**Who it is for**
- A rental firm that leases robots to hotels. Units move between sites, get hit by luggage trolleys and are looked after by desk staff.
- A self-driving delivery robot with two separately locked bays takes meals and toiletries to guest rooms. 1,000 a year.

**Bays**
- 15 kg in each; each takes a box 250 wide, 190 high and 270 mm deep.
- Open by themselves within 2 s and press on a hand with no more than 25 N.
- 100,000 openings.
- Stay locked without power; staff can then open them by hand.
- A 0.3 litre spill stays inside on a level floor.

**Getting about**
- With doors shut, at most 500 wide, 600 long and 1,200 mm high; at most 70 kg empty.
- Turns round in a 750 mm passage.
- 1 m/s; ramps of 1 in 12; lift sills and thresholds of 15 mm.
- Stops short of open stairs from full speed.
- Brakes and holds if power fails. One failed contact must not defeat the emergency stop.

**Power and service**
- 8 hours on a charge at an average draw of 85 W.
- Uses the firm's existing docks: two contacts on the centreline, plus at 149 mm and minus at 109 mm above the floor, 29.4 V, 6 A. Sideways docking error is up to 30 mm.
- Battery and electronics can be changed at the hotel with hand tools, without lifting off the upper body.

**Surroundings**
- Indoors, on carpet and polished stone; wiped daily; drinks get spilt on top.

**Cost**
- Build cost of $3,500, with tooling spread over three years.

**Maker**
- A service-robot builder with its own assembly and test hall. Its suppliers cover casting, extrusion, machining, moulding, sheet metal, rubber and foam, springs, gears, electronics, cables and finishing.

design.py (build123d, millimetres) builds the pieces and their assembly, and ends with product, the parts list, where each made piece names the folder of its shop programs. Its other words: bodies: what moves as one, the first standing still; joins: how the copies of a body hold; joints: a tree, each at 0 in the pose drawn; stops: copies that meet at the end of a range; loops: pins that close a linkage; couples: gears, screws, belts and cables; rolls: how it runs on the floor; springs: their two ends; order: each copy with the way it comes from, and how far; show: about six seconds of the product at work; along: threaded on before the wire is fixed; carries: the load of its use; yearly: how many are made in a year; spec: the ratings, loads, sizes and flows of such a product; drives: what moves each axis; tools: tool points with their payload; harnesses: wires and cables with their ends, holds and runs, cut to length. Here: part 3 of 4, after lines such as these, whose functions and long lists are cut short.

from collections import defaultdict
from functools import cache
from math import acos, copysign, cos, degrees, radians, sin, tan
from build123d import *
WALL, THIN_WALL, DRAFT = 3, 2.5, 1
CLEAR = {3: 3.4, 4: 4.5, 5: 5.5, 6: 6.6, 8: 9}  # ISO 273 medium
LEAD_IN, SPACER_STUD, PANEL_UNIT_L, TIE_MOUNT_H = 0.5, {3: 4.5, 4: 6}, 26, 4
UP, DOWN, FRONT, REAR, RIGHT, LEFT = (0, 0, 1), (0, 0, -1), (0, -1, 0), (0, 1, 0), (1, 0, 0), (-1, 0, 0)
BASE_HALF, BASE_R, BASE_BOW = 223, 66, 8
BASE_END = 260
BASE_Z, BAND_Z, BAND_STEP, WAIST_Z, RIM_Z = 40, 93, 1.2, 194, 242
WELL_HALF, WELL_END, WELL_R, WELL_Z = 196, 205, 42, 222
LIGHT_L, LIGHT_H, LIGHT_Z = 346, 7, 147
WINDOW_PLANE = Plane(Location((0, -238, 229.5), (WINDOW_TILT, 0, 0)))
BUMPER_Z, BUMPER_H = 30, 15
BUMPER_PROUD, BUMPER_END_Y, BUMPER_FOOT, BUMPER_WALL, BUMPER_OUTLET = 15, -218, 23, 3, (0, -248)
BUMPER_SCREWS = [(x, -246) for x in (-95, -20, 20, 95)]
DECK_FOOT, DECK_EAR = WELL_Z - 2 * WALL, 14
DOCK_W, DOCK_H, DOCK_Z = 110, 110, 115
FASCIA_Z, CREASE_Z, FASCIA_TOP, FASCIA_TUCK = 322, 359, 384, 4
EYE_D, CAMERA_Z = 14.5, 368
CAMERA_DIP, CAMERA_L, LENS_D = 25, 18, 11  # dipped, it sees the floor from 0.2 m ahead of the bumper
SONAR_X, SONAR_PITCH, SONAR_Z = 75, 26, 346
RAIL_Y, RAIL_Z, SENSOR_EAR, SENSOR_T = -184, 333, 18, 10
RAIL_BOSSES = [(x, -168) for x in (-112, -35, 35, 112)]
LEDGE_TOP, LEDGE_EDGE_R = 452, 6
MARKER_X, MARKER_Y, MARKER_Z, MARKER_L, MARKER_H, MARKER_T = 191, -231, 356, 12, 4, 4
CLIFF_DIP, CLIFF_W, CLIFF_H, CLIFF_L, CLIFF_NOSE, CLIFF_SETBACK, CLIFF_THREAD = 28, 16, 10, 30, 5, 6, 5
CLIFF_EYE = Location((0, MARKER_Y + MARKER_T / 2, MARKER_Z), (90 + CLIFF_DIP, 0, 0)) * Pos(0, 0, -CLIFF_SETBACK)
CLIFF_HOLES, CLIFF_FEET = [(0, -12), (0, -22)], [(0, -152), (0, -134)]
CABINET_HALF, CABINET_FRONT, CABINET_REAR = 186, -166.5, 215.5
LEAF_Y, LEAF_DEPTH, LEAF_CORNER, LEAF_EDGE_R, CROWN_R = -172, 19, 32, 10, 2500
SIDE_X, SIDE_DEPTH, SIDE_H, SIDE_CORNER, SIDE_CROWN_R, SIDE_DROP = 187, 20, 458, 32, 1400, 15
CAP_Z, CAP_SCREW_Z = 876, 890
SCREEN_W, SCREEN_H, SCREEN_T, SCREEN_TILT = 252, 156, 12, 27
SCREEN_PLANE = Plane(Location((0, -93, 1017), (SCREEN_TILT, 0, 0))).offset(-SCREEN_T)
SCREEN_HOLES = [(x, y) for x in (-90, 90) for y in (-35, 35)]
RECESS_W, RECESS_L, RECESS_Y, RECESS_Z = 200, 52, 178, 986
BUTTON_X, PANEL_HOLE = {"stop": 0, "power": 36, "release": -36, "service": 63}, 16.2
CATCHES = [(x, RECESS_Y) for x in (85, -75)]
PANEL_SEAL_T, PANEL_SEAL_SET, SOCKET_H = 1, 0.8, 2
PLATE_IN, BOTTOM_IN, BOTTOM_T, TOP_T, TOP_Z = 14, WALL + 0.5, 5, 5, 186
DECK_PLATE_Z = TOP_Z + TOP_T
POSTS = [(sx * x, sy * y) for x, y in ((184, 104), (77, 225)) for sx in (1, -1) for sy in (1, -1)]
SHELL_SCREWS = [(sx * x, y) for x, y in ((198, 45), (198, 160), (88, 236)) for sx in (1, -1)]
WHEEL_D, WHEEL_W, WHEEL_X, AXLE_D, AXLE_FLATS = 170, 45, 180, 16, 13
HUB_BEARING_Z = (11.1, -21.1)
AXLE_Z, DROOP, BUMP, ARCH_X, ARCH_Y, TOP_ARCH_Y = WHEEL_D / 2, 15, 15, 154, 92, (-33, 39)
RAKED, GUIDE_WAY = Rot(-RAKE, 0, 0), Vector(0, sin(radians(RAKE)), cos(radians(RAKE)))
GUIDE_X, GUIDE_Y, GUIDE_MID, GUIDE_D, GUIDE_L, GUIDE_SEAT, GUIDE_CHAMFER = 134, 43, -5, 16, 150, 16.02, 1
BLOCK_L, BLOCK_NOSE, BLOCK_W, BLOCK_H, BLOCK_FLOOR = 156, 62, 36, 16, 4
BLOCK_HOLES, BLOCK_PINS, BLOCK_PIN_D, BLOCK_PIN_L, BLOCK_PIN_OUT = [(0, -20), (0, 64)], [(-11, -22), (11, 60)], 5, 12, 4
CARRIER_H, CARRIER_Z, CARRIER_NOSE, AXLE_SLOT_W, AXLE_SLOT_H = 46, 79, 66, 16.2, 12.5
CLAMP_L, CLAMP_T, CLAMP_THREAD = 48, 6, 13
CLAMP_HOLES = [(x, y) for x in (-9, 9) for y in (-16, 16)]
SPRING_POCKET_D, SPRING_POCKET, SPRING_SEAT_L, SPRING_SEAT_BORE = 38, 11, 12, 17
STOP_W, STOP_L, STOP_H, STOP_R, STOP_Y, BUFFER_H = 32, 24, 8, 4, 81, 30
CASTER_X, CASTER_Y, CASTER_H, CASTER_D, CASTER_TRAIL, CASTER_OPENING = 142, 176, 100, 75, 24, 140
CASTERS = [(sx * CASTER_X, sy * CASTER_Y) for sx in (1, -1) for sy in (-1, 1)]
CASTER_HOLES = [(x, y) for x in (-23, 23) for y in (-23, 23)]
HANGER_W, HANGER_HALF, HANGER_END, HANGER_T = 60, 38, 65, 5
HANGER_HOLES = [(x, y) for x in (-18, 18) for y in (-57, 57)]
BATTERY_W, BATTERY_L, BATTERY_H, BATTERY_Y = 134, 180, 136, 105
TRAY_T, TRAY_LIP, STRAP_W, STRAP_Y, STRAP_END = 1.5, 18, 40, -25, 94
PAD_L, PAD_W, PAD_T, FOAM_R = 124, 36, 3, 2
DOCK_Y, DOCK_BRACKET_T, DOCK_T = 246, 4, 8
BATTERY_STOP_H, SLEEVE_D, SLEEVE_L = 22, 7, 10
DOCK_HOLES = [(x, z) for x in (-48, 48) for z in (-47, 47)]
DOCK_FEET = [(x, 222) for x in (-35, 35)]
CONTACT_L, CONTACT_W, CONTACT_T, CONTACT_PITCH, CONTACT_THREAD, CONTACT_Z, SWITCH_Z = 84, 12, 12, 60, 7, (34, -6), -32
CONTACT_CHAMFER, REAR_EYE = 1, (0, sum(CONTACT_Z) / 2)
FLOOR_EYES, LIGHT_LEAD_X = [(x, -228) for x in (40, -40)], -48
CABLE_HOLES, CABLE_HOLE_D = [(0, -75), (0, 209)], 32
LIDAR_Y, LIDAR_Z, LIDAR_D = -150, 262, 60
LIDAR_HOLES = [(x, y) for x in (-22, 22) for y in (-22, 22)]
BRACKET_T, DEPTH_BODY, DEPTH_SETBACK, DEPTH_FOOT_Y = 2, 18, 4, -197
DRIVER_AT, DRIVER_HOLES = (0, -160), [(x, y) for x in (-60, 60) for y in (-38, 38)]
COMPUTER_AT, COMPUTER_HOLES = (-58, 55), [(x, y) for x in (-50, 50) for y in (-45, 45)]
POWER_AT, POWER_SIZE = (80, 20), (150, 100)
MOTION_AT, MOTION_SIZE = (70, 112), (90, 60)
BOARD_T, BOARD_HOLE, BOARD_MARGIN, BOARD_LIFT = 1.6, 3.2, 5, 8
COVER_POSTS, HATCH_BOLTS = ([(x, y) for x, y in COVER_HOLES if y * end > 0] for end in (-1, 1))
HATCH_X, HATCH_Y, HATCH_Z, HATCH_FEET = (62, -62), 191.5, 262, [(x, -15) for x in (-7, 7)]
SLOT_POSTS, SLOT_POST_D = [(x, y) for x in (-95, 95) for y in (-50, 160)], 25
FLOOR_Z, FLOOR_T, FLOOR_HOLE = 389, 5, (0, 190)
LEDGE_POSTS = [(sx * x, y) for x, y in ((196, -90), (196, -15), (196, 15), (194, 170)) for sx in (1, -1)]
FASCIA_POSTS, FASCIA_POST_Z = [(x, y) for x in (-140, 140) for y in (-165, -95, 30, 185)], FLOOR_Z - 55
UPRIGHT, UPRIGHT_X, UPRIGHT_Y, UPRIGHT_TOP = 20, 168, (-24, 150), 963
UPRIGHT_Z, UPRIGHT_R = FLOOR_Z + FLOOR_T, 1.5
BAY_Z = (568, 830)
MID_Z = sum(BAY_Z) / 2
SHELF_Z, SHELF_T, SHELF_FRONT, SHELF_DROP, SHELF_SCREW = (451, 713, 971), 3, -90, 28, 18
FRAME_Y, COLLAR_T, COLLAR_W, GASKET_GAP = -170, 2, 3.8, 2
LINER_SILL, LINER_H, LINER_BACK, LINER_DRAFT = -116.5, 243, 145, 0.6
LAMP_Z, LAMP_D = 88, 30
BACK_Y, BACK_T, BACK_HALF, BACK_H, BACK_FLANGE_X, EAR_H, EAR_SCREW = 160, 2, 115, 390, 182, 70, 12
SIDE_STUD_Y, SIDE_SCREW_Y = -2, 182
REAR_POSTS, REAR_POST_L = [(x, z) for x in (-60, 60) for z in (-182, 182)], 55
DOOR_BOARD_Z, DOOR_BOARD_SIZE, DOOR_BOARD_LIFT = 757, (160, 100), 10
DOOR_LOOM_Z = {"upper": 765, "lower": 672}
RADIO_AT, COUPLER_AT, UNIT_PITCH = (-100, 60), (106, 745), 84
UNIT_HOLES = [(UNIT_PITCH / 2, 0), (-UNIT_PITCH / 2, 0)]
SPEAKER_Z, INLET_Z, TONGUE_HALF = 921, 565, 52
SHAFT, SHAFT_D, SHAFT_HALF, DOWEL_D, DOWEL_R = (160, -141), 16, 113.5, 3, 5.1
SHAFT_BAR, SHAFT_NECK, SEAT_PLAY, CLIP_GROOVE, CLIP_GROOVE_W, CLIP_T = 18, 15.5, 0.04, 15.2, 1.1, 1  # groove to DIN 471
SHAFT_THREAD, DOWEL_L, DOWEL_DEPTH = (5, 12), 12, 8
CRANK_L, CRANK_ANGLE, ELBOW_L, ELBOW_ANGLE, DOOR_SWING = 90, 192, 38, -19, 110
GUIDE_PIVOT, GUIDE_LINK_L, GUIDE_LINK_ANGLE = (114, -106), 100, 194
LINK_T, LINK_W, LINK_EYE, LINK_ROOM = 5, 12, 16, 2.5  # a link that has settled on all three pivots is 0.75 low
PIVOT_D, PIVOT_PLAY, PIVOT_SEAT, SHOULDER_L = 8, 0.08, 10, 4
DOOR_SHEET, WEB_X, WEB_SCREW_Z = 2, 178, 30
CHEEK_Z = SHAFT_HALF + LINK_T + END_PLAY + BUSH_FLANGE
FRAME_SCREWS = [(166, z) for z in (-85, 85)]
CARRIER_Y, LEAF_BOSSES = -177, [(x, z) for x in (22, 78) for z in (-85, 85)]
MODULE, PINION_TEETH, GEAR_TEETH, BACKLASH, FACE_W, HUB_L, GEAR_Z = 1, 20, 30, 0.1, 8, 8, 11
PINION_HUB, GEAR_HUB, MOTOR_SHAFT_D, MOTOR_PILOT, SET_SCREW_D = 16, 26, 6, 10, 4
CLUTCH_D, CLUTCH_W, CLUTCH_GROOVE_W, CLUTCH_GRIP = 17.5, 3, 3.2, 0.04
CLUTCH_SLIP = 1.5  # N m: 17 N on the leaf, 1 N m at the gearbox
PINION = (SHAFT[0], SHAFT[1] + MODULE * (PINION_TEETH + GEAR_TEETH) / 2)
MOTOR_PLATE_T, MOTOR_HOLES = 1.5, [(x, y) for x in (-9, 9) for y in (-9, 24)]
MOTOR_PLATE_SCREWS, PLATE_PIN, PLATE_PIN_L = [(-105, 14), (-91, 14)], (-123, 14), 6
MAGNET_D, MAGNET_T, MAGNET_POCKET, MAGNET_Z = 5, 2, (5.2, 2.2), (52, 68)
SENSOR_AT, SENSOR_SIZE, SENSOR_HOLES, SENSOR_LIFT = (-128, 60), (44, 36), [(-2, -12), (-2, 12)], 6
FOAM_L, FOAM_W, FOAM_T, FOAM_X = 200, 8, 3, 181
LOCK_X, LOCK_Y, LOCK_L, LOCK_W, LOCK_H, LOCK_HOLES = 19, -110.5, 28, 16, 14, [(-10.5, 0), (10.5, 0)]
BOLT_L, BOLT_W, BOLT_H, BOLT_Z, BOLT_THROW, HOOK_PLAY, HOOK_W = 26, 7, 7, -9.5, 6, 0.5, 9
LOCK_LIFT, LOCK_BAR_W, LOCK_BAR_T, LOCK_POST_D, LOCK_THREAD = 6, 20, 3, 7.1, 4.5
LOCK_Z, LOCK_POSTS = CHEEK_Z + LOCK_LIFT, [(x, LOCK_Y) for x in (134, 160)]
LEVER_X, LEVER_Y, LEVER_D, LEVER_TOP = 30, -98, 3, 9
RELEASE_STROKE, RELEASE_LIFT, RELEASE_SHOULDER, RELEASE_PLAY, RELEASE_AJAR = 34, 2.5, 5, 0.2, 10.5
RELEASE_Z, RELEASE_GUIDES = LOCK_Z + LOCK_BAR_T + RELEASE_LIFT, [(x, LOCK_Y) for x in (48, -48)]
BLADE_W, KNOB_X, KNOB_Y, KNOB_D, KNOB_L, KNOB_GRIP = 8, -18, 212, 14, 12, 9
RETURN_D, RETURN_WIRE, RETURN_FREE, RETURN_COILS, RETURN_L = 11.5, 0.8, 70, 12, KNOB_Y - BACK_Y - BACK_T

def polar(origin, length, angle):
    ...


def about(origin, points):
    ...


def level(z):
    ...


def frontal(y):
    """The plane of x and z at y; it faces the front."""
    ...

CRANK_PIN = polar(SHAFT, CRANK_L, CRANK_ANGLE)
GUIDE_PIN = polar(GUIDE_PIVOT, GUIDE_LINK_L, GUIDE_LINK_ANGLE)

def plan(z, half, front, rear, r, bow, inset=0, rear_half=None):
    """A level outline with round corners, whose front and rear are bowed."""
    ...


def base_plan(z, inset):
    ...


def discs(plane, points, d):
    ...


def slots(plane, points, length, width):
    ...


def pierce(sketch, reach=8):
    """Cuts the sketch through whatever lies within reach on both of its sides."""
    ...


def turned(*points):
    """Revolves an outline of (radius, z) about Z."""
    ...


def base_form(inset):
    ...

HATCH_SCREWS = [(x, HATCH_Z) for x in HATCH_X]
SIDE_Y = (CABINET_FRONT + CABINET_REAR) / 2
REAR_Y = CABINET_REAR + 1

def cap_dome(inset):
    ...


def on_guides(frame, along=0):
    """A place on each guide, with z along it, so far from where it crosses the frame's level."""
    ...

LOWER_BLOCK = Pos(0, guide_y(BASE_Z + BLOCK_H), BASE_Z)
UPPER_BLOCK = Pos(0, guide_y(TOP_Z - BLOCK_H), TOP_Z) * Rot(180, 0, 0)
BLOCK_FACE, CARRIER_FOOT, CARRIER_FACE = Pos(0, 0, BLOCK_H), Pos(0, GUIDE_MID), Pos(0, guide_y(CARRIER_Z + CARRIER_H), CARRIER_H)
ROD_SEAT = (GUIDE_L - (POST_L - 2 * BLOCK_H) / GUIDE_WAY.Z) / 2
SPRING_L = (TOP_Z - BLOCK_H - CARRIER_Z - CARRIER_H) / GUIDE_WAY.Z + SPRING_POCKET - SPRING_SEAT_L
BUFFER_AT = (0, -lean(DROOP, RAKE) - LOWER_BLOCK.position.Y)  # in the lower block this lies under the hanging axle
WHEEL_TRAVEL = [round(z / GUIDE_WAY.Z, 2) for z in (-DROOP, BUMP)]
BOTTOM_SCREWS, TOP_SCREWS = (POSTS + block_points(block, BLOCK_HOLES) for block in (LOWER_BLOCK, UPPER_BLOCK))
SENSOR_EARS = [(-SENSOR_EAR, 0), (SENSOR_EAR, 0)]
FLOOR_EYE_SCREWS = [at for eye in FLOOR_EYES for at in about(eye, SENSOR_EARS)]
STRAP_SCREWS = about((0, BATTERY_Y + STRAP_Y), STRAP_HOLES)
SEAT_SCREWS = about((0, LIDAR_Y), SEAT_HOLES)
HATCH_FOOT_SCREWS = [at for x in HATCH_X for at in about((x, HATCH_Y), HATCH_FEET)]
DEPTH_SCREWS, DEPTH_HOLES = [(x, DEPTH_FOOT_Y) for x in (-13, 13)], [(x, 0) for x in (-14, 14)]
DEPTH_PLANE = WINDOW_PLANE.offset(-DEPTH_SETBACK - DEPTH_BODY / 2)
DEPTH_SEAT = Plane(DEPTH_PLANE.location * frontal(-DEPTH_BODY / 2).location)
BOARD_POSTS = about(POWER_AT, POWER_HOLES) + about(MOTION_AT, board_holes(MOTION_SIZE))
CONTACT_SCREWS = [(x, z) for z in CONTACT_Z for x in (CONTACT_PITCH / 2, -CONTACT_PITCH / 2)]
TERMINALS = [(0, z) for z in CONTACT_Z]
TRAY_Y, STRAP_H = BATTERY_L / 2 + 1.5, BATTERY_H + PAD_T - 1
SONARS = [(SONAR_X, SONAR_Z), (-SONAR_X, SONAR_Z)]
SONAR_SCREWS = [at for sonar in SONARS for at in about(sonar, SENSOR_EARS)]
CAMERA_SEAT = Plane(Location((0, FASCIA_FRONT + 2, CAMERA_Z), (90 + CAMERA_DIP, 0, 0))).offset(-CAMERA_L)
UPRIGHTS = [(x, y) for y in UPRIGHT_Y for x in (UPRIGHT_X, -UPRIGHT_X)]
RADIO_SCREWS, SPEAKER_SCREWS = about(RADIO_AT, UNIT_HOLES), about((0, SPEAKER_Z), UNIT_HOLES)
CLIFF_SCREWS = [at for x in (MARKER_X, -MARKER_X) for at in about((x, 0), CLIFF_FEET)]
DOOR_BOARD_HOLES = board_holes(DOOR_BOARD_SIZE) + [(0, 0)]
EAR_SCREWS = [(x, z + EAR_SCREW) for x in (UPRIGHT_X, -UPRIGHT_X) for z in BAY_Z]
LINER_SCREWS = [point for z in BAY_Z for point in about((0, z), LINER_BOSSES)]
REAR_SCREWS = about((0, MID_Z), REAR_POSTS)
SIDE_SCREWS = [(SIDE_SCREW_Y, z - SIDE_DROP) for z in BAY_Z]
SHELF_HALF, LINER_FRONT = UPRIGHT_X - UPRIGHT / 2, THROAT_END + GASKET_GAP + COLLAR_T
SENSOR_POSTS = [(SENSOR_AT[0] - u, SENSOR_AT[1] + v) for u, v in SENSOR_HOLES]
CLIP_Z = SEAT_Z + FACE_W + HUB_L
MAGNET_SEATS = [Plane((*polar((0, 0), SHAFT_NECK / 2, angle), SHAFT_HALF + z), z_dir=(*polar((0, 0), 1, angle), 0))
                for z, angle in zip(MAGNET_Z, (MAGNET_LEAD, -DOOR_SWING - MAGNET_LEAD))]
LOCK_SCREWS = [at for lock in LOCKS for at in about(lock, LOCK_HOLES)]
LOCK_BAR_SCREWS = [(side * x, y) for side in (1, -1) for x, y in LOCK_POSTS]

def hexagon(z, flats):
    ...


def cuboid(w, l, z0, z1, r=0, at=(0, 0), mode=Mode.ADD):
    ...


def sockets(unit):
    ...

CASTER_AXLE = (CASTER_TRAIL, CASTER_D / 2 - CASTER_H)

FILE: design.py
def make_battery():
    with BuildPart() as battery:
        cuboid(BATTERY_W, BATTERY_L, 0, BATTERY_H, 6)
        chamfer(battery.faces().sort_by(Axis.Z)[-1].edges(), 2)
        cuboid(24, 4, 112, 124, 1, at=(-40, BATTERY_L / 2))  # the cap of its fuse
        sockets("Battery")
    return battery.part


def make_servo_driver():
    with BuildPart() as driver:
        cuboid(132, 90, 0, 3, 4)
        cuboid(108, 90, 3, 33, 2)
        for x in range(-48, 49, 8):
            cuboid(2, 50, 33, 41, at=(x, -18))
        pierce(discs(Plane.XY, DRIVER_HOLES, CLEAR[4]))
        sockets("Servo driver")
    return driver.part


def make_computer():
    with BuildPart() as computer:
        cuboid(112, 104, 0, 3, 4)
        cuboid(88, 110, 3, 34, 4)
        for x in range(-36, 37, 6):
            cuboid(2, 100, 34, 44, at=(x, 0))
        pierce(discs(Plane.XY, COMPUTER_HOLES, CLEAR[4]))
        sockets("Navigation computer")
    return computer.part


def make_lidar():
    with BuildPart() as lidar:
        cuboid(56, 56, 0, 20, 5)
        turned((0, 20), (LIDAR_D / 2, 20), (LIDAR_D / 2, 48), (LIDAR_D / 2 - 4, 53), (0, 53))
        extrude(discs(Plane.XY, LIDAR_HOLES, 3), 6, mode=Mode.SUBTRACT)
    return lidar.part


def make_depth_camera():
    with BuildPart() as camera:
        cuboid(44, DEPTH_BODY, -DEPTH_BODY / 2, DEPTH_BODY / 2, 2)
        pierce(discs(level(DEPTH_BODY / 2), [(-12, 0), (0, 0), (12, 0)], 7), 1)
        extrude(discs(frontal(-DEPTH_BODY / 2), DEPTH_HOLES, 3), -6, mode=Mode.SUBTRACT)
    return camera.part


def sensor_module(barrels, reach, d=EYE_D - 0.5):
    with BuildPart() as sensor:
        cuboid(46, 20, 0, SENSOR_T, 2)
        extrude(discs(Plane.XY, SENSOR_EARS, 3), SENSOR_T, mode=Mode.SUBTRACT)
        extrude(discs(level(SENSOR_T), barrels, d), reach - SENSOR_T)
        pierce(discs(level(reach), barrels, d - 3.5), 0.8)
    return sensor.part


def make_camera():
    return sensor_module([(0, 0)], CAMERA_L, LENS_D)


def make_floor_sensor():
    with BuildPart() as sensor:
        add(sensor_module([(0, 0)], SENSOR_T + BOTTOM_T - 1))
        sockets("Floor sensor")
    return sensor.part


def make_cliff_sensor():
    with BuildPart() as sensor:
        cuboid(CLIFF_W, CLIFF_H, -CLIFF_L, -CLIFF_NOSE, 1)
        extrude(slots(Plane.XY, [(0, 0)], 8, 5), -CLIFF_NOSE)
        extrude(discs(frontal(CLIFF_H / 2), CLIFF_HOLES, 3), CLIFF_THREAD, mode=Mode.SUBTRACT)
        sockets("Cliff sensor")
    return sensor.part


def make_ultrasonic_sensor():
    with BuildPart() as sensor:
        add(sensor_module([(-SONAR_PITCH / 2, 0), (SONAR_PITCH / 2, 0)], 23.5))
        sockets("Ultrasonic sensor")
    return sensor.part


def make_light_strip():
    """A silicone strip that shows through the slot; its back flange is taped to the wall."""
    with BuildPart() as flange:
        extrude(slots(frontal(-BASE_END + 40), [(0, LIGHT_Z)], LIGHT_L + 8, LIGHT_H + 10), 80)
        add(base_form(WALL + 0.03), mode=Mode.INTERSECT)
    with BuildPart() as strip:
        extrude(slots(frontal(-BASE_END + 40), [(0, LIGHT_Z)], LIGHT_L - 0.4, LIGHT_H - 0.4), 80)
        add(base_form(-0.5), mode=Mode.INTERSECT)
        add(flange.part)
        add(base_form(WALL + 5), mode=Mode.SUBTRACT)
    return strip.part


def make_bumper_edge():
    """A hollow contact edge that stands proud of the skirt; its steel-cored foot is screwed under the bottom plate."""
    nose = lambda z, inset: plan(z, BASE_HALF, -BASE_END - BUMPER_PROUD, BASE_END, BASE_R, BASE_BOW, inset)
    foot = BASE_Z - BOTTOM_T
    with BuildPart() as chamber:
        extrude(nose(BUMPER_Z + 2, 1.5), BUMPER_H - 4)
        fillet(chamber.edges().filter_by(Plane.XY), 2)
        pierce(base_plan(BASE_Z, -2), BASE_Z)
        split(bisect_by=frontal(BUMPER_END_Y - BUMPER_WALL))
    with BuildPart() as edge:
        extrude(nose(BUMPER_Z, 0), BUMPER_H)
        fillet(edge.edges().filter_by(Plane.XY), 2.5)
        add(chamber.part, mode=Mode.SUBTRACT)
        extrude(base_plan(foot, -0.2), BUMPER_H, mode=Mode.SUBTRACT)
        extrude(base_plan(foot - BUMPER_WALL, 4), -BUMPER_H, mode=Mode.SUBTRACT)
        pierce(base_plan(foot, BUMPER_FOOT))
        pierce(discs(level(foot), CASTERS, CASTER_OPENING))
        split(bisect_by=frontal(BUMPER_END_Y))
        pierce(discs(level(foot), BUMPER_SCREWS, CLEAR[4]))
        extrude(discs(level(foot), [BUMPER_OUTLET], 8), BOTTOM_T + 2)
    return edge.part


def make_touch_screen():
    with BuildPart() as screen:
        cuboid(SCREEN_W - 6, SCREEN_H - 6, SCREEN_T - 3, SCREEN_T, 3)
        cuboid(SCREEN_W - 12, SCREEN_H - 12, THIN_WALL, SCREEN_T - 3, 3)
        cuboid(100, 48, -22, THIN_WALL, 3, at=(0, 25))
        extrude(discs(level(THIN_WALL), SCREEN_HOLES, 4), 6, mode=Mode.SUBTRACT)
        sockets("Touch screen")
    return screen.part


def panel_unit(*head):
    """A 16 mm panel unit with this outline above the panel."""
    with BuildPart() as unit:
        turned((0, -PANEL_UNIT_L), (7, -PANEL_UNIT_L), (7, -14), (8, -14), (8, 0), *head)
    return unit.part


def make_service_socket():
    with BuildPart() as socket:
        add(panel_unit((9.5, 0), (9.5, SOCKET_H), (0, SOCKET_H)))
        pierce(slots(Plane.XY, [(0, 0)], 8.4, 2.6), 5)  # USB-C
    return socket.part


def make_socket_cap():
    with BuildPart() as cap:
        turned((0, SOCKET_H), (9.2, SOCKET_H), (9.2, 0), (10.5, 0), (10.5, SOCKET_H + 1.5), (0, SOCKET_H + 1.5))
        cuboid(6, 10, SOCKET_H, SOCKET_H + 1.5, 2, at=(0, 11))
    return cap.part


def make_panel_nut():
    with BuildPart() as nut:
        extrude(hexagon(0, 19), 3)
        pierce(discs(Plane.XY, [(0, 0)], 16))
    return nut.part


def make_bay_lamp():
    with BuildPart() as lamp:
        turned((0, -8), (LAMP_D / 2 - 0.2, -8), (LAMP_D / 2 - 0.2, 0), (21, 0), (21, 2), (16, 5), (0, 5))
    return lamp.part


def make_speaker():
    with BuildPart() as speaker:
        cuboid(UNIT_PITCH + 10, 14, 0, 2, 3)
        cuboid(72, 32, 0, 18, 4)
        pierce(slots(level(18), [(0, 0)], 60, 24), 2)
        pierce(discs(Plane.XY, UNIT_HOLES, CLEAR[4]))
        sockets("Speaker")
    return speaker.part


def make_network_coupler():
    with BuildPart() as coupler:
        cuboid(16, 36, 0, 18, 1)
        sockets("Network coupler")
    return coupler.part


def make_lift_radio():
    with BuildPart() as radio:
        cuboid(UNIT_PITCH + 10, 30, 0, 2, 3)
        cuboid(70, 56, 0, 20, 2)
        extrude(discs(frontal(-28), [(-20, 11), (5, 11)], 9), 45)  # stub aerials
        pierce(discs(Plane.XY, UNIT_HOLES, CLEAR[3]))
        sockets("Lift radio")
    return radio.part


# ======== Where each copy stands, what it moves with, and the order of assembly

PLACES, BODIES = defaultdict(list), defaultdict(list, frame=[])
JOINS, JOINTS, LOOPS, COUPLES, STOPS, SPRINGS, DRIVES, WHEELS = [], [], [], [], [], [], [], []
HOME, OVER = Location(), Rot(0, 180, 0)
SIDES = {"right": 1, "left": -1}


def point(frame, *at):
    return [round(v, 3) for v in (frame * Pos(*at)).position]


def heading(frame, way):
    return [round(v, 4) for v in (frame * Pos(*way)).position - frame.position]


def put(piece, places, way=None, travel=40, body="frame", join=None):
    """Places copies of a piece, and gives the step that brings them in: along way, or else along their own z. join: (copy, kind)."""
    places = places if isinstance(places, list) else [places]
    names = [f"{piece}-{len(PLACES[piece]) + k + 1}" for k in range(len(places))]
    PLACES[piece] += places
    BODIES[body] += names
    if join:
        JOINS.extend([name, *join] for name in names)
    return {"put": names, "from": list(way or heading(places[0], UP)), "travel": travel}


def last(piece):
    return f"{piece}-{len(PLACES[piece])}"


def together(*steps):
    return {**steps[0], "put": [name for step in steps for name in step["put"]]}


def by_path(step, *moves):
    """The step with several straight moves, from its place outward."""
    return {"put": step["put"], "path": [list(move) for move in moves]}


def group(name, steps, way, travel):
    return [{"group": name, "steps": steps}, {"put": [f"@{name}"], "from": list(way), "travel": travel}]


def facing(way, at, points, frame=HOME):
    """Places whose z points along way, at that coordinate on its axis; the points give the other two coordinates."""
    axis = [abs(v) for v in way].index(1)
    return [frame * Plane((*p[:axis], at, *p[axis:]), z_dir=way).location for p in points]


TIES = {}


def tie_mounts(host, normal, at, along, frame=HOME, **points):
    """Sticks named cable tie mounts on a face of the host, for bundles that run along that way."""
    places = [frame * Plane(place.position, x_dir=Vector(along).cross(Vector(normal)), z_dir=normal).location for place in facing(normal, at, points.values())]
    step = put("Tie mount", places, travel=20, join=(host, "glue"))
    TIES.update(zip(points, zip(step["put"], places)))
    return step


def pinned_block(place):
    return [put("End block", place), put("Block pin", facing(DOWN, BLOCK_PIN_L - BLOCK_PIN_OUT, BLOCK_PINS, place), join=(last("End block"), "press"))]


def rod_screws(block):
    return put("Screw M6x16", [place * OVER for place in on_guides(block * BLOCK_FACE, -ROD_SEAT - BLOCK_FLOOR)])


def wheel_unit(side):
    frame = Pos(SIDES[side] * GUIDE_X, 0, 0)
    hub = Plane((SIDES[side] * WHEEL_X, 0, AXLE_Z), x_dir=UP, z_dir=(SIDES[side], 0, 0)).location
    carrier, wheel, travel = f"{side} carrier", f"{side} wheel", f"{side} suspension"
    lower, upper, slider, clamp_z = frame * LOWER_BLOCK, frame * UPPER_BLOCK, frame * Pos(0, 0, CARRIER_Z), AXLE_Z - AXLE_FLATS / 2 - CLAMP_T
    pockets, along = on_guides(slider * CARRIER_FACE, -SPRING_POCKET), list(GUIDE_WAY)
    sprung = [
        put("Wheel carrier", slider, body=carrier),
        put("Ball bushing", on_guides(slider * CARRIER_FOOT), travel=70, body=carrier, join=(last("Wheel carrier"), "glue")),  # retaining compound
        together(put("Hub stator", hub, DOWN, 130, carrier), put("Hub encoder", hub, body=carrier), put("Hub brake", hub, body=carrier),
                 put("Hub rotor", hub, body=wheel), put("Hub bearing", [hub * Pos(0, 0, z) for z in HUB_BEARING_Z], body=wheel), put("Hub tyre", hub, body=wheel)),
        put("Axle clamp", frame * Pos(0, 0, clamp_z), DOWN, 90, carrier),
        put("Screw M5x16", facing(DOWN, clamp_z, CLAMP_HOLES, frame), body=carrier)]
    steps = [
        *pinned_block(lower),
        put("Guide rod", on_guides(lower * BLOCK_FACE, -ROD_SEAT)),
        rod_screws(lower),
        put("Droop stop", lower * BLOCK_FACE * Pos(0, STOP_Y), travel=10, join=(last("End block"), "glue")),
        *group(f"{side} sprung wheel", sprung, along, 200),
        springs := put("Wheel spring", pockets, travel=90),
        put("Spring seat", [pocket * Pos(0, 0, SPRING_L) for pocket in pockets]),
        *group(f"{side} upper block", [*pinned_block(upper), put("Bump buffer", facing(DOWN, BLOCK_H, [BUFFER_AT], upper), DOWN)], along, 70),
        rod_screws(upper)]
    JOINTS.append({"name": travel, "type": "slide", "on": "frame", "moves": carrier, "at": point(frame, 0, 0, AXLE_Z), "axis": along, "range": WHEEL_TRAVEL})
    JOINTS.append({"name": wheel, "type": "hinge", "on": carrier, "moves": wheel, "at": point(hub, 0, 0, 0), "axis": RIGHT})
    STOPS.append({"joint": travel, "at": WHEEL_TRAVEL[1], "between": [last("Wheel carrier"), last("Bump buffer")]})
    STOPS.append({"joint": travel, "at": WHEEL_TRAVEL[0], "between": [last("Wheel carrier"), last("Droop stop")]})
    SPRINGS.extend({"copy": name, "from": ["frame", point(pocket, 0, 0, SPRING_L)], "to": [carrier, point(pocket, 0, 0, 0)]}
                   for name, pocket in zip(springs["put"], pockets))
    DRIVES.append({"joint": wheel, "by": [last("Hub stator"), last("Hub rotor")], "rated": 5, "peak": 10, "speed": 810, "brake": True})
    WHEELS.append([wheel, last("Hub tyre")])
    return group(f"{side} wheel unit", steps, UP, 200)

def caster_unit(x, y):
    frame, name = Pos(x, y, CASTER_H), f"{'rear' if y > 0 else 'front'} {'right' if x > 0 else 'left'} caster"
    fork, wheel = f"{name} swivel", f"{name} wheel"
    steps = [
        put("Caster hanger", frame),
        together(put("Caster plate", frame, DOWN), put("Caster fork", frame, body=fork), put("Caster wheel", facing(RIGHT, 0, [CASTER_AXLE], frame), body=wheel)),
        put("Screw M6x16", facing(DOWN, -3, CASTER_HOLES, frame)),
        put("Lock nut", facing(UP, HANGER_T, CASTER_HOLES, frame))]
    JOINTS.append({"name": fork, "type": "hinge", "on": "frame", "moves": fork, "at": point(frame, 0, 0, -12), "axis": UP})
    JOINTS.append({"name": wheel, "type": "hinge", "on": fork, "moves": wheel, "at": point(frame, 0, *CASTER_AXLE), "axis": RIGHT})
    WHEELS.append([wheel, last("Caster wheel")])
    return [*group(name, steps, DOWN, 40), put("Screw M5x10", facing(DOWN, TOP_Z - HANGER_T, about((x, y), HANGER_HOLES)))]


def chassis():
    strap = Pos(0, BATTERY_Y + STRAP_Y, BASE_Z + TRAY_T)
    return [
        put("Bottom plate", Pos(0, 0, BASE_Z - BOTTOM_T)),
        *wheel_unit("right"), *wheel_unit("left"),
        put("Chassis post", facing(UP, BASE_Z, POSTS), travel=160),
        put("Screw M6x16", facing(DOWN, BASE_Z - BOTTOM_T, BOTTOM_SCREWS), travel=25),
        put("Servo driver", Pos(*DRIVER_AT, BASE_Z), travel=160),
        put("Screw M4x8", facing(UP, BASE_Z + 3, about(DRIVER_AT, DRIVER_HOLES))),
        put("Battery tray", Pos(0, BATTERY_Y, BASE_Z), travel=160),
        *group("padded strap", [put("Battery strap", strap), put("Battery pad", strap * Pos(0, 0, STRAP_H - PAD_T), DOWN, 150, join=("Battery strap-1", "glue"))], UP, 160),
        put("Screw M5x8", facing(UP, BASE_Z + 2 * TRAY_T, STRAP_SCREWS)),
        put("Floor sensor", [Pos(*eye, BASE_Z + SENSOR_T) * OVER for eye in FLOOR_EYES], UP),
        put("Screw M3x12", facing(DOWN, BASE_Z - BOTTOM_T, FLOOR_EYE_SCREWS), travel=25),
        put("Bumper edge", HOME, FRONT, 180),
        put("Screw M4x8", facing(DOWN, BASE_Z - BOTTOM_T - BUMPER_WALL, BUMPER_SCREWS), travel=25),
        *group("top plate with casters", [
            put("Top plate", Pos(0, 0, TOP_Z)),
            put("Grommet", facing(UP, TOP_Z, CABLE_HOLES), join=("Top plate-1", "snap")),
            tie_mounts("Top plate-1", DOWN, TOP_Z, REAR, nose=(-8, -120), pack_rear=(80, 135), pack_side=(80, 25), pack_front=(20, -38)),
            tie_mounts("Top plate-1", DOWN, TOP_Z, REAR, right_brake=(50, -55), left_brake=(-50, -55)),
            tie_mounts("Top plate-1", UP, DECK_PLATE_Z, REAR, aisle_front=(-5, -38), aisle_rear=(5, 84), dock=(12, 172), depth=(-26, -105),
                       light_lead=(-72, -105)),
            put("Slot post", facing(UP, DECK_PLATE_Z, SLOT_POSTS)),
            put("Screw M8x20", facing(DOWN, TOP_Z, SLOT_POSTS)),
            *[step for caster in CASTERS for step in caster_unit(*caster)]], UP, 200),
        put("Screw M6x16", facing(UP, DECK_PLATE_Z, TOP_SCREWS))]


def battery_bay():
    dock = Pos(0, 0, DOCK_Z)
    dock_face = dock * frontal(DOCK_Y + DOCK_T).location
    return [
        put("Battery", Pos(0, BATTERY_Y, BASE_Z + TRAY_T), REAR, 250),
        *group("charging panel", [
            put("Contact block", dock_face),
            put("Charging contact", [dock_face * Pos(0, z) for z in CONTACT_Z], REAR),
            put("Screw M4x14", facing(FRONT, DOCK_Y, CONTACT_SCREWS, dock)),
            put("Contact sleeve", facing(FRONT, DOCK_Y + DOCK_T, TERMINALS, dock)),
            put("Screw M4x16", facing(FRONT, DOCK_Y + DOCK_T - SLEEVE_L, TERMINALS, dock)),
            put("Rear camera", dock_face * Pos(*REAR_EYE, DOCK_T + SENSOR_T) * OVER, FRONT),
            put("Screw M3x12", facing(REAR, DOCK_Y + DOCK_T, about(REAR_EYE, SENSOR_EARS), dock)),
            put("Main switch", facing(REAR, DOCK_Y + DOCK_T, [(0, SWITCH_Z)], dock)),
            put("Panel nut", facing(FRONT, DOCK_Y, [(0, SWITCH_Z)], dock)),
            put("Contact bracket", Pos(0, DOCK_Y, BASE_Z), FRONT),
            put("Screw M4x12", facing(REAR, DOCK_Y + DOCK_T, DOCK_HOLES, dock))], REAR, 70),
        put("Screw M5x10", facing(UP, BASE_Z + DOCK_BRACKET_T, DOCK_FEET))]


def deck():
    board_z = DECK_PLATE_Z + BOARD_LIFT
    return [
        *group("lidar on its seat", [
            put("Lidar seat", Pos(0, LIDAR_Y, DECK_PLATE_Z)),
            put("Lidar", Pos(0, LIDAR_Y, LIDAR_Z)),
            put("Screw M3x6", facing(DOWN, LIDAR_Z - BRACKET_T, about((0, LIDAR_Y), LIDAR_HOLES)))], UP, 210),
        *group("depth camera on its bracket", [
            put("Camera bracket", HOME),
            put("Depth camera", DEPTH_PLANE.location),
            put("Screw M3x6", facing(UP, BRACKET_T, DEPTH_HOLES, DEPTH_SEAT.location))], UP, 210),
        put("Screw M4x6", facing(UP, DECK_PLATE_Z + BRACKET_T, SEAT_SCREWS + DEPTH_SCREWS)),
        put("Navigation computer", Pos(*COMPUTER_AT, DECK_PLATE_Z), travel=210),
        put("Screw M4x8", facing(UP, DECK_PLATE_Z + 3, about(COMPUTER_AT, COMPUTER_HOLES))),
        *[step for x in HATCH_X for step in group(f"{'right' if x > 0 else 'left'} hatch bracket", [
            put("Hatch bracket", Pos(x, HATCH_Y, DECK_PLATE_Z)),
            put("Clinch nut", facing(FRONT, HATCH_Y - BRACKET_T, [(x, HATCH_Z)]), join=(last("Hatch bracket"), "press"))], UP, 210)],
        put("Screw M4x6", facing(UP, DECK_PLATE_Z + BRACKET_T, HATCH_FOOT_SCREWS)),
        put("Spacer M3x8", facing(UP, DECK_PLATE_Z, BOARD_POSTS)),
        put("Power board", Pos(*POWER_AT, board_z), travel=210),
        put("Motion board", Pos(*MOTION_AT, board_z), travel=210),
        put("Screw M3x6", facing(UP, board_z + BOARD_T, BOARD_POSTS)),
        put("Spacer M4x25", facing(UP, DECK_PLATE_Z, COVER_POSTS))]


def cliff_sensor(side):
    frame = Pos(SIDES[side] * MARKER_X, 0, 0)
    return group(f"{side} cliff sensor", [
        put("Cliff bracket", frame),
        put("Cliff sensor", frame * CLIFF_EYE, DOWN),
        put("Screw M3x6", facing(REAR, CLIFF_H / 2 + BRACKET_T, CLIFF_HOLES, frame * CLIFF_EYE))], DOWN, 70)


def fascia():
    """Its sensors are plugged and tied while it lies open on the bench."""
    rail = frontal(RAIL_Y).location
    return [
        *group("fascia with sensors", [
            put("Sensor fascia", HOME),
            {"group": "sensor rail", "steps": [
                put("Sensor rail", HOME),
                put("Ultrasonic sensor", [rail * Pos(*at) for at in SONARS]),
                put("Screw M3x6", facing(REAR, RAIL_Y + BRACKET_T, SONAR_SCREWS)),
                put("Front camera", CAMERA_SEAT.location),
                put("Screw M3x6", facing(DOWN, -BRACKET_T, SENSOR_EARS, CAMERA_SEAT.location))]},
            {"put": ["@sensor rail"], "path": [[0, 15, 0], [0, 0, 70]]},
            tie_mounts("Sensor fascia-1", UP, FASCIA_Z + WALL, REAR, sonar_front=(12, -100), camera_front=(-14, -90)),
            put("Tapping screw 3.5x9.5", facing(UP, RAIL_Z + BRACKET_T, RAIL_BOSSES))], DOWN, 80),
        put("Rear fascia", HOME, DOWN, 80),
        put("Screw M4x10", facing(DOWN, FASCIA_POST_Z - WALL, FASCIA_POSTS))]


LOCK_TIES = [{}, {"lower_lock": (-118, -55), "lower_lock_mid": (-121, 40), "lower_lock_rear": (-124, 135)},  # under each shelf
             {"upper_lock": (-118, -55), "upper_lock_mid": (-95, 40), "upper_lock_rear": (-72, 135)}]


def cabinet_frame():
    steps = [
        *group("floor with uprights", [
            put("Cabinet floor", Pos(0, 0, FLOOR_Z)),
            put("Grommet", Pos(*FLOOR_HOLE, FLOOR_Z), join=("Cabinet floor-1", "snap")),
            put("Upright", [Pos(*at, UPRIGHT_Z) for at in UPRIGHTS]),
            put("Screw M8x20", facing(DOWN, FLOOR_Z, UPRIGHTS)),
            put("Spacer M4x55", facing(DOWN, FLOOR_Z, FASCIA_POSTS)),
            tie_mounts("Cabinet floor-1", DOWN, FLOOR_Z, REAR, sonar_mid=(35, -15), sonar_rear=(58, 105), cliff_front=(58, -60), cliff_rear=(80, 85)),
            tie_mounts("Cabinet floor-1", DOWN, FLOOR_Z, RIGHT, cliff_right=(115, -130), cliff_mid=(0, -130), cliff_left=(-115, -130)),
            *cliff_sensor("right"), *cliff_sensor("left"),
            put("Screw M4x6", facing(DOWN, FLOOR_Z - BRACKET_T, CLIFF_SCREWS)),
            *fascia()], UP, 90),
        put("Screw M8x20", facing(UP, UPRIGHT_Z, SLOT_POSTS))]
    for k, (z, ties) in enumerate(zip(SHELF_Z, LOCK_TIES), 1):
        screws = [(y, z - SHELF_SCREW) for y in UPRIGHT_Y]
        shelf = [put("Shelf", Pos(0, 0, z))]
        shelf += [put("Shelf nut", facing((-side, 0, 0), side * (SHELF_HALF - SHELF_T), screws), join=(last("Shelf"), "press")) for side in SIDES.values()]
        if ties:
            shelf.append(tie_mounts(last("Shelf"), DOWN, z - SHELF_T, REAR, **ties))
        steps += group(f"shelf {k}", shelf, UP, UPRIGHT_TOP + 40 - z)
        steps += [put("Screw M5x25", facing((side, 0, 0), side * (SHELF_HALF + UPRIGHT), screws)) for side in SIDES.values()]
    return [*steps, put("Spacer M4x55", facing(UP, UPRIGHT_Z, LEDGE_POSTS)),
            *group("front ledge with windows", [
                put("Front ledge", HOME),
                put("Skirt window", [frontal(MARKER_Y + MARKER_T).location * Pos(x, MARKER_Z) for x in (MARKER_X, -MARKER_X)], join=("Front ledge-1", "glue"))], UP, 640),
            put("Rear ledge", HOME, travel=640),
            put("Screw M4x8", facing(UP, LEDGE_TOP, LEDGE_POSTS)),
            put("Lift radio", Pos(*RADIO_AT, SHELF_Z[2])),
            put("Screw M3x6", facing(UP, SHELF_Z[2] + 2, RADIO_SCREWS)),
            *[tie_mounts(f"Upright-{k}", (-x // UPRIGHT_X, 0, 0), x // UPRIGHT_X * SHELF_HALF, REAR, **{f"{bay}_{k}": (y, z) for bay, z in DOOR_LOOM_Z.items()})
              for k, (x, y) in enumerate(UPRIGHTS, 1)]]


DOORS = {f"{level_name} {side} door": Pos(0, 0, z) * (HOME if side == "right" else OVER)  # a left drive is a right one turned over
         for level_name, z in (("upper", BAY_Z[1]), ("lower", BAY_Z[0])) for side in SIDES}
SENSOR_BOARD = Plane((WEB_X + DOOR_SHEET - SENSOR_LIFT, *SENSOR_AT), x_dir=FRONT, z_dir=LEFT).location
LINK_LEVELS, HEAD_Z = (SHAFT_HALF, -SHAFT_HALF - LINK_T), SHAFT_HALF + LINK_T + SHOULDER_L


def door_drive(door):
    """The bracket with its motor, gears, shaft, cranks, guide links and end sensors."""
    frame, crank, pinion = DOORS[door], f"{door} crank", f"{door} pinion"
    inward, axis, shaft = heading(frame, LEFT), heading(frame, UP), DOORS[door] * Pos(*SHAFT, 0)
    dowel = [polar((0, 0), DOWEL_R, CRANK_ANGLE + ELBOW_ANGLE)]
    cranked = [
        put("Door shaft", shaft * Pos(0, 0, -SHAFT_HALF), body=crank),
        *group(f"{door} gear", [
            put("Door gear", shaft * Pos(0, 0, GEAR_Z), body=crank),
            put("Tolerance ring", shaft * Pos(0, 0, GEAR_Z + (FACE_W + HUB_L - CLUTCH_W) / 2), body=crank, join=(last("Door gear"), "press"))],
            axis, 110),
        put("Circlip", shaft * Pos(0, 0, CLIP_Z + CLIP_GROOVE_W - CLIP_T - SHAFT_HALF), travel=95, body=crank, join=(last("Door shaft"), "snap")),
        *[put("Shaft magnet", shaft * Pos(0, 0, -SHAFT_HALF) * seat.offset(-MAGNET_T).location, body=crank, join=(last("Door shaft"), "glue")) for seat in MAGNET_SEATS]]
    JOINS.append([last("Tolerance ring"), last("Door shaft"), "press"])
    for way, z in zip((UP, DOWN), LINK_LEVELS):
        cranked.append(put("Crank pin", facing(way, way[2] * (SHAFT_HALF + LINK_T - DOWEL_L), dowel, shaft), body=crank, join=(last("Door shaft"), "press")))
        cranked.append(put("Door crank", shaft * Pos(0, 0, z) * Rot(0, 0, CRANK_ANGLE), heading(frame, way), body=crank))
    motor, top = frame * Pos(*PINION, 0), UP if axis[2] > 0 else DOWN
    steps = [
        put("Door bracket", frame),
        put("Clinch nut", facing(REAR, FRAME_Y + WALL + DOOR_SHEET, FRAME_SCREWS, frame), join=(last("Door bracket"), "press")),
        put("Clinch nut", facing(RIGHT, WEB_X + DOOR_SHEET, MOTOR_PLATE_SCREWS, frame), join=(last("Door bracket"), "press")),
        put("Sensor standoff", facing(LEFT, WEB_X + DOOR_SHEET, SENSOR_POSTS, frame), heading(frame, RIGHT), join=(last("Door bracket"), "press")),
        put("Lock standoff", facing(top, top[2] * CHEEK_Z, LOCK_POSTS, frame), DOWN, 20, join=(last("Door bracket"), "press")),
        put("Plate pin", facing(LEFT, WEB_X + DOOR_SHEET, [PLATE_PIN], frame), join=(last("Door bracket"), "press")),
        *[put("Pivot bush", facing(way, -way[2] * CHEEK_Z, [SHAFT, GUIDE_PIVOT], frame), join=(last("Door bracket"), "press")) for way in (UP, DOWN)],
        *group(f"{door} motor", [
            put("Motor plate", frame),
            together(put("Door motor", motor, heading(frame, DOWN)), put("Door motor shaft", motor, body=pinion)),
            put("Screw M3x6", facing(UP, MOTOR_PLATE_T, MOTOR_HOLES, motor))], inward, 90),
        put("Screw M4x6", facing(LEFT, WEB_X - MOTOR_PLATE_T, MOTOR_PLATE_SCREWS, frame)),
        tie_mounts(last("Door bracket"), LEFT, WEB_X, REAR, frame, **{door.replace(" ", "_"): (-66, 34)}),
        put("End sensor board", frame * SENSOR_BOARD, travel=90),
        put("Screw M3x6", facing(UP, BOARD_T, SENSOR_HOLES, frame * SENSOR_BOARD)),
        *group(f"{door} shaft", cranked, inward, 90),
        put("Door pinion", motor * Pos(0, 0, GEAR_Z + FACE_W) * OVER, axis, 18, pinion),
        put("Set screw", facing(LEFT, 0.5 - MOTOR_SHAFT_D / 2 - 5, [(0, GEAR_Z - HUB_L / 2)], motor), body=pinion)]
    JOINTS.append({"name": door, "type": "hinge", "on": "frame", "moves": crank, "at": point(shaft, 0, 0, 0), "axis": axis, "range": [0, DOOR_SWING],
                   "after": {f"{door} bolt": BOLT_THROW}})
    JOINTS.append({"name": f"{door} leaf", "type": "hinge", "on": crank, "moves": f"{door} leaf", "at": point(frame, *CRANK_PIN, 0), "axis": axis})
    JOINTS.append({"name": pinion, "type": "hinge", "on": "frame", "moves": pinion, "at": point(motor, 0, 0, 0), "axis": axis})
    COUPLES.append({"follows": pinion, "drive": door, "ratio": -GEAR_TEETH / PINION_TEETH, "between": [last("Door pinion"), last("Door gear")]})
    DRIVES.append({"joint": door, "by": [last("Door motor"), last("Door motor shaft")], "rated": 1.15, "peak": CLUTCH_SLIP, "speed": 70,
                   "brake": False})  # the worm holds the leaf without power
    for k, z in enumerate(LINK_LEVELS, 1):
        link, piece = f"{door} link {k}", "Lock link" if z * top[2] > 0 else "Guide link"
        steps.append(put(piece, frame * Pos(*GUIDE_PIVOT, z) * Rot(0, 0, GUIDE_LINK_ANGLE), inward, 70, link))
        JOINTS.append({"name": link, "type": "hinge", "on": "frame", "moves": link, "at": point(frame, *GUIDE_PIVOT, z + LINK_T / 2), "axis": axis})
        LOOPS.append({"between": [link, f"{door} leaf"], "at": point(frame, *GUIDE_PIN, z + LINK_T / 2), "axis": axis})
    for k, way in enumerate((UP, DOWN), 1):
        steps.append(put("Shaft screw", facing(way, way[2] * HEAD_Z, [SHAFT], frame), body=crank))
        steps.append(put("Pivot screw", facing(way, way[2] * HEAD_Z, [GUIDE_PIVOT], frame), body=f"{door} link {k}"))
    return [*group(f"{door} drive", steps, REAR, 100), put("Screw M4x8", facing(FRONT, FRAME_Y, FRAME_SCREWS, frame))]


def door_leaf(door, piece, place):
    frame, body = DOORS[door], f"{door} leaf"
    steps = group(f"{door} carrier", [
        put("Leaf carrier", frame, body=body),
        *[put("Pivot bush", facing(way, -way[2] * CHEEK_Z, [CRANK_PIN, GUIDE_PIN], frame), body=body, join=(last("Leaf carrier"), "press")) for way in (UP, DOWN)]], FRONT, 70)
    for k, way in enumerate((UP, DOWN), 1):
        steps.append(put("Pivot screw", facing(way, way[2] * HEAD_Z, [CRANK_PIN], frame), body=f"{door} crank"))
        steps.append(put("Pivot screw", facing(way, way[2] * HEAD_Z, [GUIDE_PIN], frame), body=f"{door} link {k}"))
    return [*steps, put(piece, place * frontal(LEAF_Y).location, body=body),
            put("Tapping screw 3.5x9.5", facing(REAR, CARRIER_Y + DOOR_SHEET, LEAF_BOSSES, frame), body=body)]


def bay_locks(name, z):
    """The bar with a lock for each leaf. A spring throws each bolt, so that the bay stays locked without power until its release is pushed."""
    steps = [put("Lock bar", Pos(0, 0, z))]
    for side, x in SIDES.items():
        place, bolt = Pos(x * LOCK_X, LOCK_Y, z) * Rot(0, 0, 90 - 90 * x), f"{name} {side} door bolt"
        steps.append(together(put("Door lock", place, DOWN), put("Lock bolt", place, body=bolt), put("Lock lever", Pos(x * LEVER_X, LOCK_Y, z), body=bolt)))
        JOINTS.append({"name": bolt, "type": "slide", "on": "frame", "moves": bolt, "at": point(place, 0, 0, BOLT_Z), "axis": (-x, 0, 0), "range": [0, BOLT_THROW]})
        DRIVES.append({"joint": bolt, "by": [last("Door lock"), last("Lock bolt")], "rated": 3, "peak": 5, "speed": 100, "brake": False})
    steps.append(put("Screw M3x6", facing(UP, z + LOCK_BAR_T, LOCK_SCREWS)))
    steps.append(tie_mounts(last("Lock bar"), UP, z + LOCK_BAR_T, RIGHT, **{f"{name}_lock_bar": (-97, LOCK_Y)}))
    return [*group(f"{name} locks", steps, UP, 40), put("Screw M4x8", facing(UP, z + LOCK_BAR_T, LOCK_BAR_SCREWS))]


def bay_release(name, z):
    """The slide lies on the lock bar under two shoulder screws, and its tail runs out through the back plate."""
    slide, bar_top = f"{name} release", z + LOCK_Z + LOCK_BAR_T
    steps = [put("Slide washer", facing(UP, bar_top, RELEASE_GUIDES)),
             put("Release slide", Pos(0, 0, z + RELEASE_Z), body=slide),
             put("Slide screw", facing(UP, bar_top + RELEASE_SHOULDER, RELEASE_GUIDES))]
    pushed = {**{f"{name} {side} door bolt": BOLT_THROW for side in SIDES}, **{f"{name} {side} door": RELEASE_AJAR for side in SIDES}}
    JOINTS.append({"name": slide, "type": "slide", "on": "frame", "moves": slide, "at": [0, LOCK_Y, z + RELEASE_Z], "axis": FRONT,
                   "range": [0, RELEASE_STROKE], "after": pushed})
    STOPS.extend({"joint": slide, "at": end, "between": [last("Release slide"), last("Slide screw")]} for end in (0, RELEASE_STROKE))
    return steps


def release_knob(name, z):
    slide, seat = f"{name} release", on_back_plate(KNOB_X, z + RELEASE_Z + DOOR_SHEET / 2, BACK_T)
    steps = [put("Release spring", seat, travel=60), put("Release knob", seat * Pos(0, 0, RETURN_L), body=slide, join=(BODIES[slide][0], "press"))]
    SPRINGS.append({"copy": last("Release spring"), "from": ["frame", point(seat, 0, 0, 0)], "to": [slide, point(seat, 0, 0, RETURN_L)]})
    return steps


def door_unit(name, z, leaves, *lifts):
    """A bay's frame with both drives, leaves and locks, built on the bench and slid in from the front; the upper one over the lower leaves."""
    frame, doors = f"{name.capitalize()} door frame", [f"{name} {side} door" for side in SIDES]
    steps = [put(frame, Pos(0, 0, z)),
             put("Mouth sill", Pos(0, 0, z), FRONT, join=(last(frame), "glue")),
             put("Door seal", [frontal(FRAME_Y).location * Pos(x, z) for x in (FOAM_X, -FOAM_X)], join=(last(frame), "glue"))]
    for door, (piece, turn) in zip(doors, leaves):
        steps += door_drive(door) + door_leaf(door, piece, Pos(0, 0, z) * turn)
        STOPS.append({"joint": door, "at": DOOR_SWING, "between": [last("Door crank"), last(frame)]})
    steps += bay_locks(name, z + LOCK_Z) + bay_release(name, z)
    screws = [(UPRIGHT_Y[0], z + way * WEB_SCREW_Z) for way in (1, -1)]
    return [{"group": f"{name} door unit", "steps": steps}, {"put": [f"@{name} door unit"], "path": [*lifts, [0, -260, 0]]},
            *[put("Screw M5x12", facing((side, 0, 0), side * (WEB_X + DOOR_SHEET), screws)) for side in SIDES.values()]]


def bays():
    upper = door_unit("upper", BAY_Z[1], [("Upper right leaf", HOME), ("Upper left leaf", HOME)], [0, 0, 4.2])
    steps = door_unit("lower", BAY_Z[0], [("Lower leaf", HOME), ("Lower leaf", OVER)]) + upper
    for name, z in zip(("lower", "upper"), BAY_Z):
        steps.append({"group": f"{name} liner", "steps": [
            put("Bay liner", Pos(0, 0, z)),
            put("Bay lamp", facing(FRONT, LINER_BACK - THIN_WALL, [(0, z + LAMP_Z)]), travel=260, join=(last("Bay liner"), "glue")),
            put("Liner collar", Pos(0, 0, z) * frontal(LINER_FRONT).location, join=(last("Bay liner"), "glue")),
            put("Throat gasket", Pos(0, 0, z) * frontal(LINER_FRONT - COLLAR_T).location, join=(last("Liner collar"), "glue"))]})
        steps.append({"put": [f"@{name} liner"], "path": [[0, 40, 0], [0, 0, 3], [0, 320, 0]]})
    board_posts = about((0, DOOR_BOARD_Z), DOOR_BOARD_HOLES)
    return [
        *steps,
        *group("back plate with door board", [
            put("Back plate", HOME),
            put("Clinch nut", facing(FRONT, BACK_Y, REAR_SCREWS + SPEAKER_SCREWS), join=("Back plate-1", "press")),
            put("Board standoff", facing(REAR, BACK_Y, board_posts), FRONT, join=("Back plate-1", "press")),
            tie_mounts("Back plate-1", REAR, BACK_Y + BACK_T, UP, trunk_low=(30, 530), trunk_high=(34, 637), network_low=(106, 570), network_mid=(106, 650),
                       network_high=(106, 880), screen=(80, 862), buttons=(20, 878), lamp_lead=(-22, 872), radio=(-80, 862), upper_lock_back=(-42, 872)),
            put("Network coupler", on_back_plate(*COUPLER_AT, BACK_T), join=("Back plate-1", "glue")),
            put("Door board", DOOR_BOARD),
            put("Screw M3x6", facing(REAR, BACK_Y + DOOR_BOARD_LIFT + BOARD_T, board_posts))], REAR, 110),
        put("Screw M5x12", facing(REAR, BACK_Y + BACK_T, EAR_SCREWS)),
        put("Tapping screw 4.2x13", facing(REAR, BACK_Y + BACK_T, LINER_SCREWS)),
        *release_knob("upper", BAY_Z[1]), *release_knob("lower", BAY_Z[0])]


def on_back_plate(x, z, lift):
    return Plane((x, BACK_Y + lift, z), x_dir=LEFT, z_dir=REAR).location


DOOR_BOARD = on_back_plate(0, DOOR_BOARD_Z, DOOR_BOARD_LIFT)
ROOF_TIES = {"screen_front": (72, 30), "screen_roof": (78, 105), "network_front": (98, 30), "network_roof": (104, 105),
             "service_front": (122, 30), "service_roof": (126, 105), "speaker_front": (-62, 30), "speaker_roof": (-62, 105)}


def roof_tie(name, x, y):
    """A tie mount under the cap's roof."""
    at, normal = max(cap_dome(WALL).find_intersection_points(Axis((x, y, 0), UP)), key=lambda hit: hit[0].Z)
    roof = Plane(at, x_dir=Vector(REAR).cross(normal), z_dir=normal).location
    return tie_mounts("Top cap-1", DOWN, 0, REAR, roof, **{name: (0, 0)})


def cabinet_covers():
    screen = SCREEN_PLANE.location
    button = lambda *names: facing(UP, RECESS_Z + PANEL_SEAL_SET, [(BUTTON_X[name], RECESS_Y) for name in names])
    cap_screws, cap_x = [(y, CAP_SCREW_Z) for y in UPRIGHT_Y], UPRIGHT_X + UPRIGHT / 2
    steps = [
        *[put("Cap spacer", facing((x // UPRIGHT_X, 0, 0), copysign(cap_x, x), [(y, CAP_SCREW_Z)]), join=(f"Upright-{k}", "glue"))
          for k, (x, y) in enumerate(UPRIGHTS, 1)],
        *group("head", [
            put("Top cap", HOME),
            put("Screen housing", screen),
            put("Touch screen", screen),
            put("Screw M4x10", facing(DOWN, -WALL, SCREEN_HOLES, screen)),
            *[roof_tie(name, *at) for name, at in ROOF_TIES.items()],
            put("Panel seal", facing(UP, RECESS_Z, [(x, RECESS_Y) for x in BUTTON_X.values()])),
            put("Stop button", button("stop")),
            put("Push button", button("power", "release")),
            put("Service socket", button("service")),
            put("Socket cap", button("service"), body="socket cap"),
            put("Panel nut", facing(DOWN, RECESS_Z - WALL, [(x, RECESS_Y) for x in BUTTON_X.values()])),
            put("Cover magnet", facing(UP, RECESS_Z - WALL, CATCHES), join=("Top cap-1", "glue"))], UP, 130),
        *[put("Screw M4x16", facing((side, 0, 0), side * (CABINET_HALF + 0.1), cap_screws)) for side in SIDES.values()]]
    for name, side in SIDES.items():
        steps += [
            {"group": f"{name} side", "steps": [
                put("Side shell", Pos(0, 0, MID_Z - SIDE_DROP) * (HOME if side > 0 else OVER) * Pos(SIDE_X, SIDE_Y, 0) * Plane.YZ.location),
                put("Tapping screw 4.2x13", facing((-side, 0, 0), side * WEB_X, [(SIDE_STUD_Y, z - SIDE_DROP) for z in BAY_Z]))]},
            {"put": [f"@{name} side"], "path": [[0, 14, 0], [side * 60, 0, 0]]},
            put("Tapping screw 4.2x13", facing((-side, 0, 0), side * (BACK_FLANGE_X - BACK_T), SIDE_SCREWS))]
    lid = "button cover"  # two pairs of magnets hold it until it is lifted by its finger notch
    JOINTS.append({"name": lid, "type": "slide", "on": "frame", "moves": lid, "at": [0, RECESS_Y, RECESS_Z], "axis": UP, "range": [0, 40], "loose": True})
    JOINTS.append({"name": "socket cap", "type": "slide", "on": "frame", "moves": "socket cap", "at": [BUTTON_X["service"], RECESS_Y, RECESS_Z],
                   "axis": UP, "range": [0, 30], "loose": True, "after": {lid: 40}})
    return [
        *steps,
        put("Spacer M4x55", facing(REAR, BACK_Y + BACK_T, REAR_SCREWS + SPEAKER_SCREWS)),
        put("Speaker", on_back_plate(0, SPEAKER_Z, BACK_T + REAR_POST_L)),
        put("Screw M4x8", facing(REAR, BACK_Y + BACK_T + REAR_POST_L + 2, SPEAKER_SCREWS)),
        put("Rear shell", Plane((0, REAR_Y, MID_Z), x_dir=LEFT, z_dir=REAR).location, travel=60),
        put("Screw M4x8", facing(REAR, BACK_Y + BACK_T + REAR_POST_L + THIN_WALL, REAR_SCREWS)),
        *group("button cover with magnets", [
            put("Button cover", HOME, body=lid),
            put("Cover magnet", facing(UP, RECESS_Z, CATCHES), DOWN, body=lid, join=("Button cover-1", "glue"))], UP, 70)]


def base_covers():
    """They go on before the cabinet, while a driver reaches their screws from above."""
    return [
        {"group": "front shell with light", "steps": [
            put("Base front shell", HOME), put("Light strip", HOME, REAR, 270, join=("Base front shell-1", "glue"))]},
        {"put": ["@front shell with light"], "path": [[0, 0, 10], [0, -290, 0]]},
        put("Base rear shell", HOME, REAR, 280),
        put("Screw M4x8", facing(UP, WAIST_Z, [(x, end * y) for x, y in SHELL_SCREWS for end in (1, -1)])),
        by_path(put("Front deck cover", HOME), (0, 0, 32), (0, -280, 0)),
        {"group": "shoulder with window", "steps": [
            put("Front shoulder", HOME), put("Base window", WINDOW_PLANE.location, join=("Front shoulder-1", "glue"))]},
        {"put": ["@shoulder with window"], "path": [[0, 0, 25], [0, -280, 0]]},
        put("Screw M4x12", facing(UP, WELL_Z, COVER_POSTS))]


def hatch():
    """The rear deck cover and shoulder slide in as one, between the lips of the front halves and the fascia."""
    return [
        *group("hatch", [
            put("Rear deck cover", HOME),
            put("Rear shoulder", HOME, travel=140),
            put("Screw M4x12", facing(UP, WELL_Z, HATCH_BOLTS)),
            put("Hatch nut", facing(DOWN, DECK_FOOT, HATCH_BOLTS))], REAR, 280),
        put("Screw M4x8", facing(REAR, HATCH_Y + WALL + 0.3, HATCH_SCREWS))]


# Service, with the cabinet in place: two screws from behind free the hatch (boards, fuses, computer); the base's rear shell
# and the charging panel then free the battery. The light strip's plug lies on the top plate, under the front deck cover,
# which lifts over the lidar once the sensor fascia and its spacers are off.
# Without power, four screws free the rear shell, and a thumb on a bay's knob (about 60 N) unlocks it and pushes its leaves ajar.
# The head's four leads part behind the same shell, before the head is lifted.
ORDER = chassis() + battery_bay() + deck() + base_covers() + cabinet_frame() + bays() + cabinet_covers() + hatch()

# ======== Wiring

PINS = {  # the nets of each board connector, from pin 1
    "battery": ["GND", "PACK"], "drive": ["GND", "DRIVE"], "dock": ["DOCK", "GND", "SWITCH", "SWITCHED"], "12 V": ["+12V", "GND"],
    "trunk": ["+24V", "LOOP_A", "POWER", "GND", "STOP_A", "CANH", "DOORS", "LOOP_B", "RELEASE", "GND", "STOP_B", "CANL"],
    "link": ["+12V", "GND", "V_PACK", "STOP_A", "V_DOCK", "ENABLE_B", "CANL", "CANH", "V_DRIVE", "STOP_B", "V_MID", "PRECHARGE", "ENABLE_A", "HOLD", "LIFT"],
    "chassis": ["CANH", "CANL", "+12V", "GND", "STOP_A", "BUMPER", "GND", "+12V", "LIGHT", "+3V3", "GND", "FLOOR1", "+3V3", "GND", "FLOOR2"],
    "brake": ["BRAKES", "BRAKE_RETURN"], "cliffs": ["+3V3", "GND", "CLIFF1", "+3V3", "GND", "CLIFF2"],
    "serial": ["GND", "TX", "RX"],
    "sonars": ["+3V3", "GND", "TRIG1", "ECHO1", "+3V3", "GND", "TRIG2", "ECHO2"],
    "buttons": ["LOOP_A", "LOOP_B", "POWER", "RELEASE", "GND", "STOP_A", "GND", "STOP_B"],
    "radio": ["+12V", "GND", "TX", "RX"], "end sensors": ["+3V3", "GND", "SHUT", "OPEN"]}


def door_pins(k):
    """The motor with one channel of its encoder, then the end sensors."""
    return [f"MA{k}", f"MB{k}", "+3V3", "GND", f"TURNS{k}", "+3V3", "GND", f"SHUT{k}", f"OPEN{k}"]
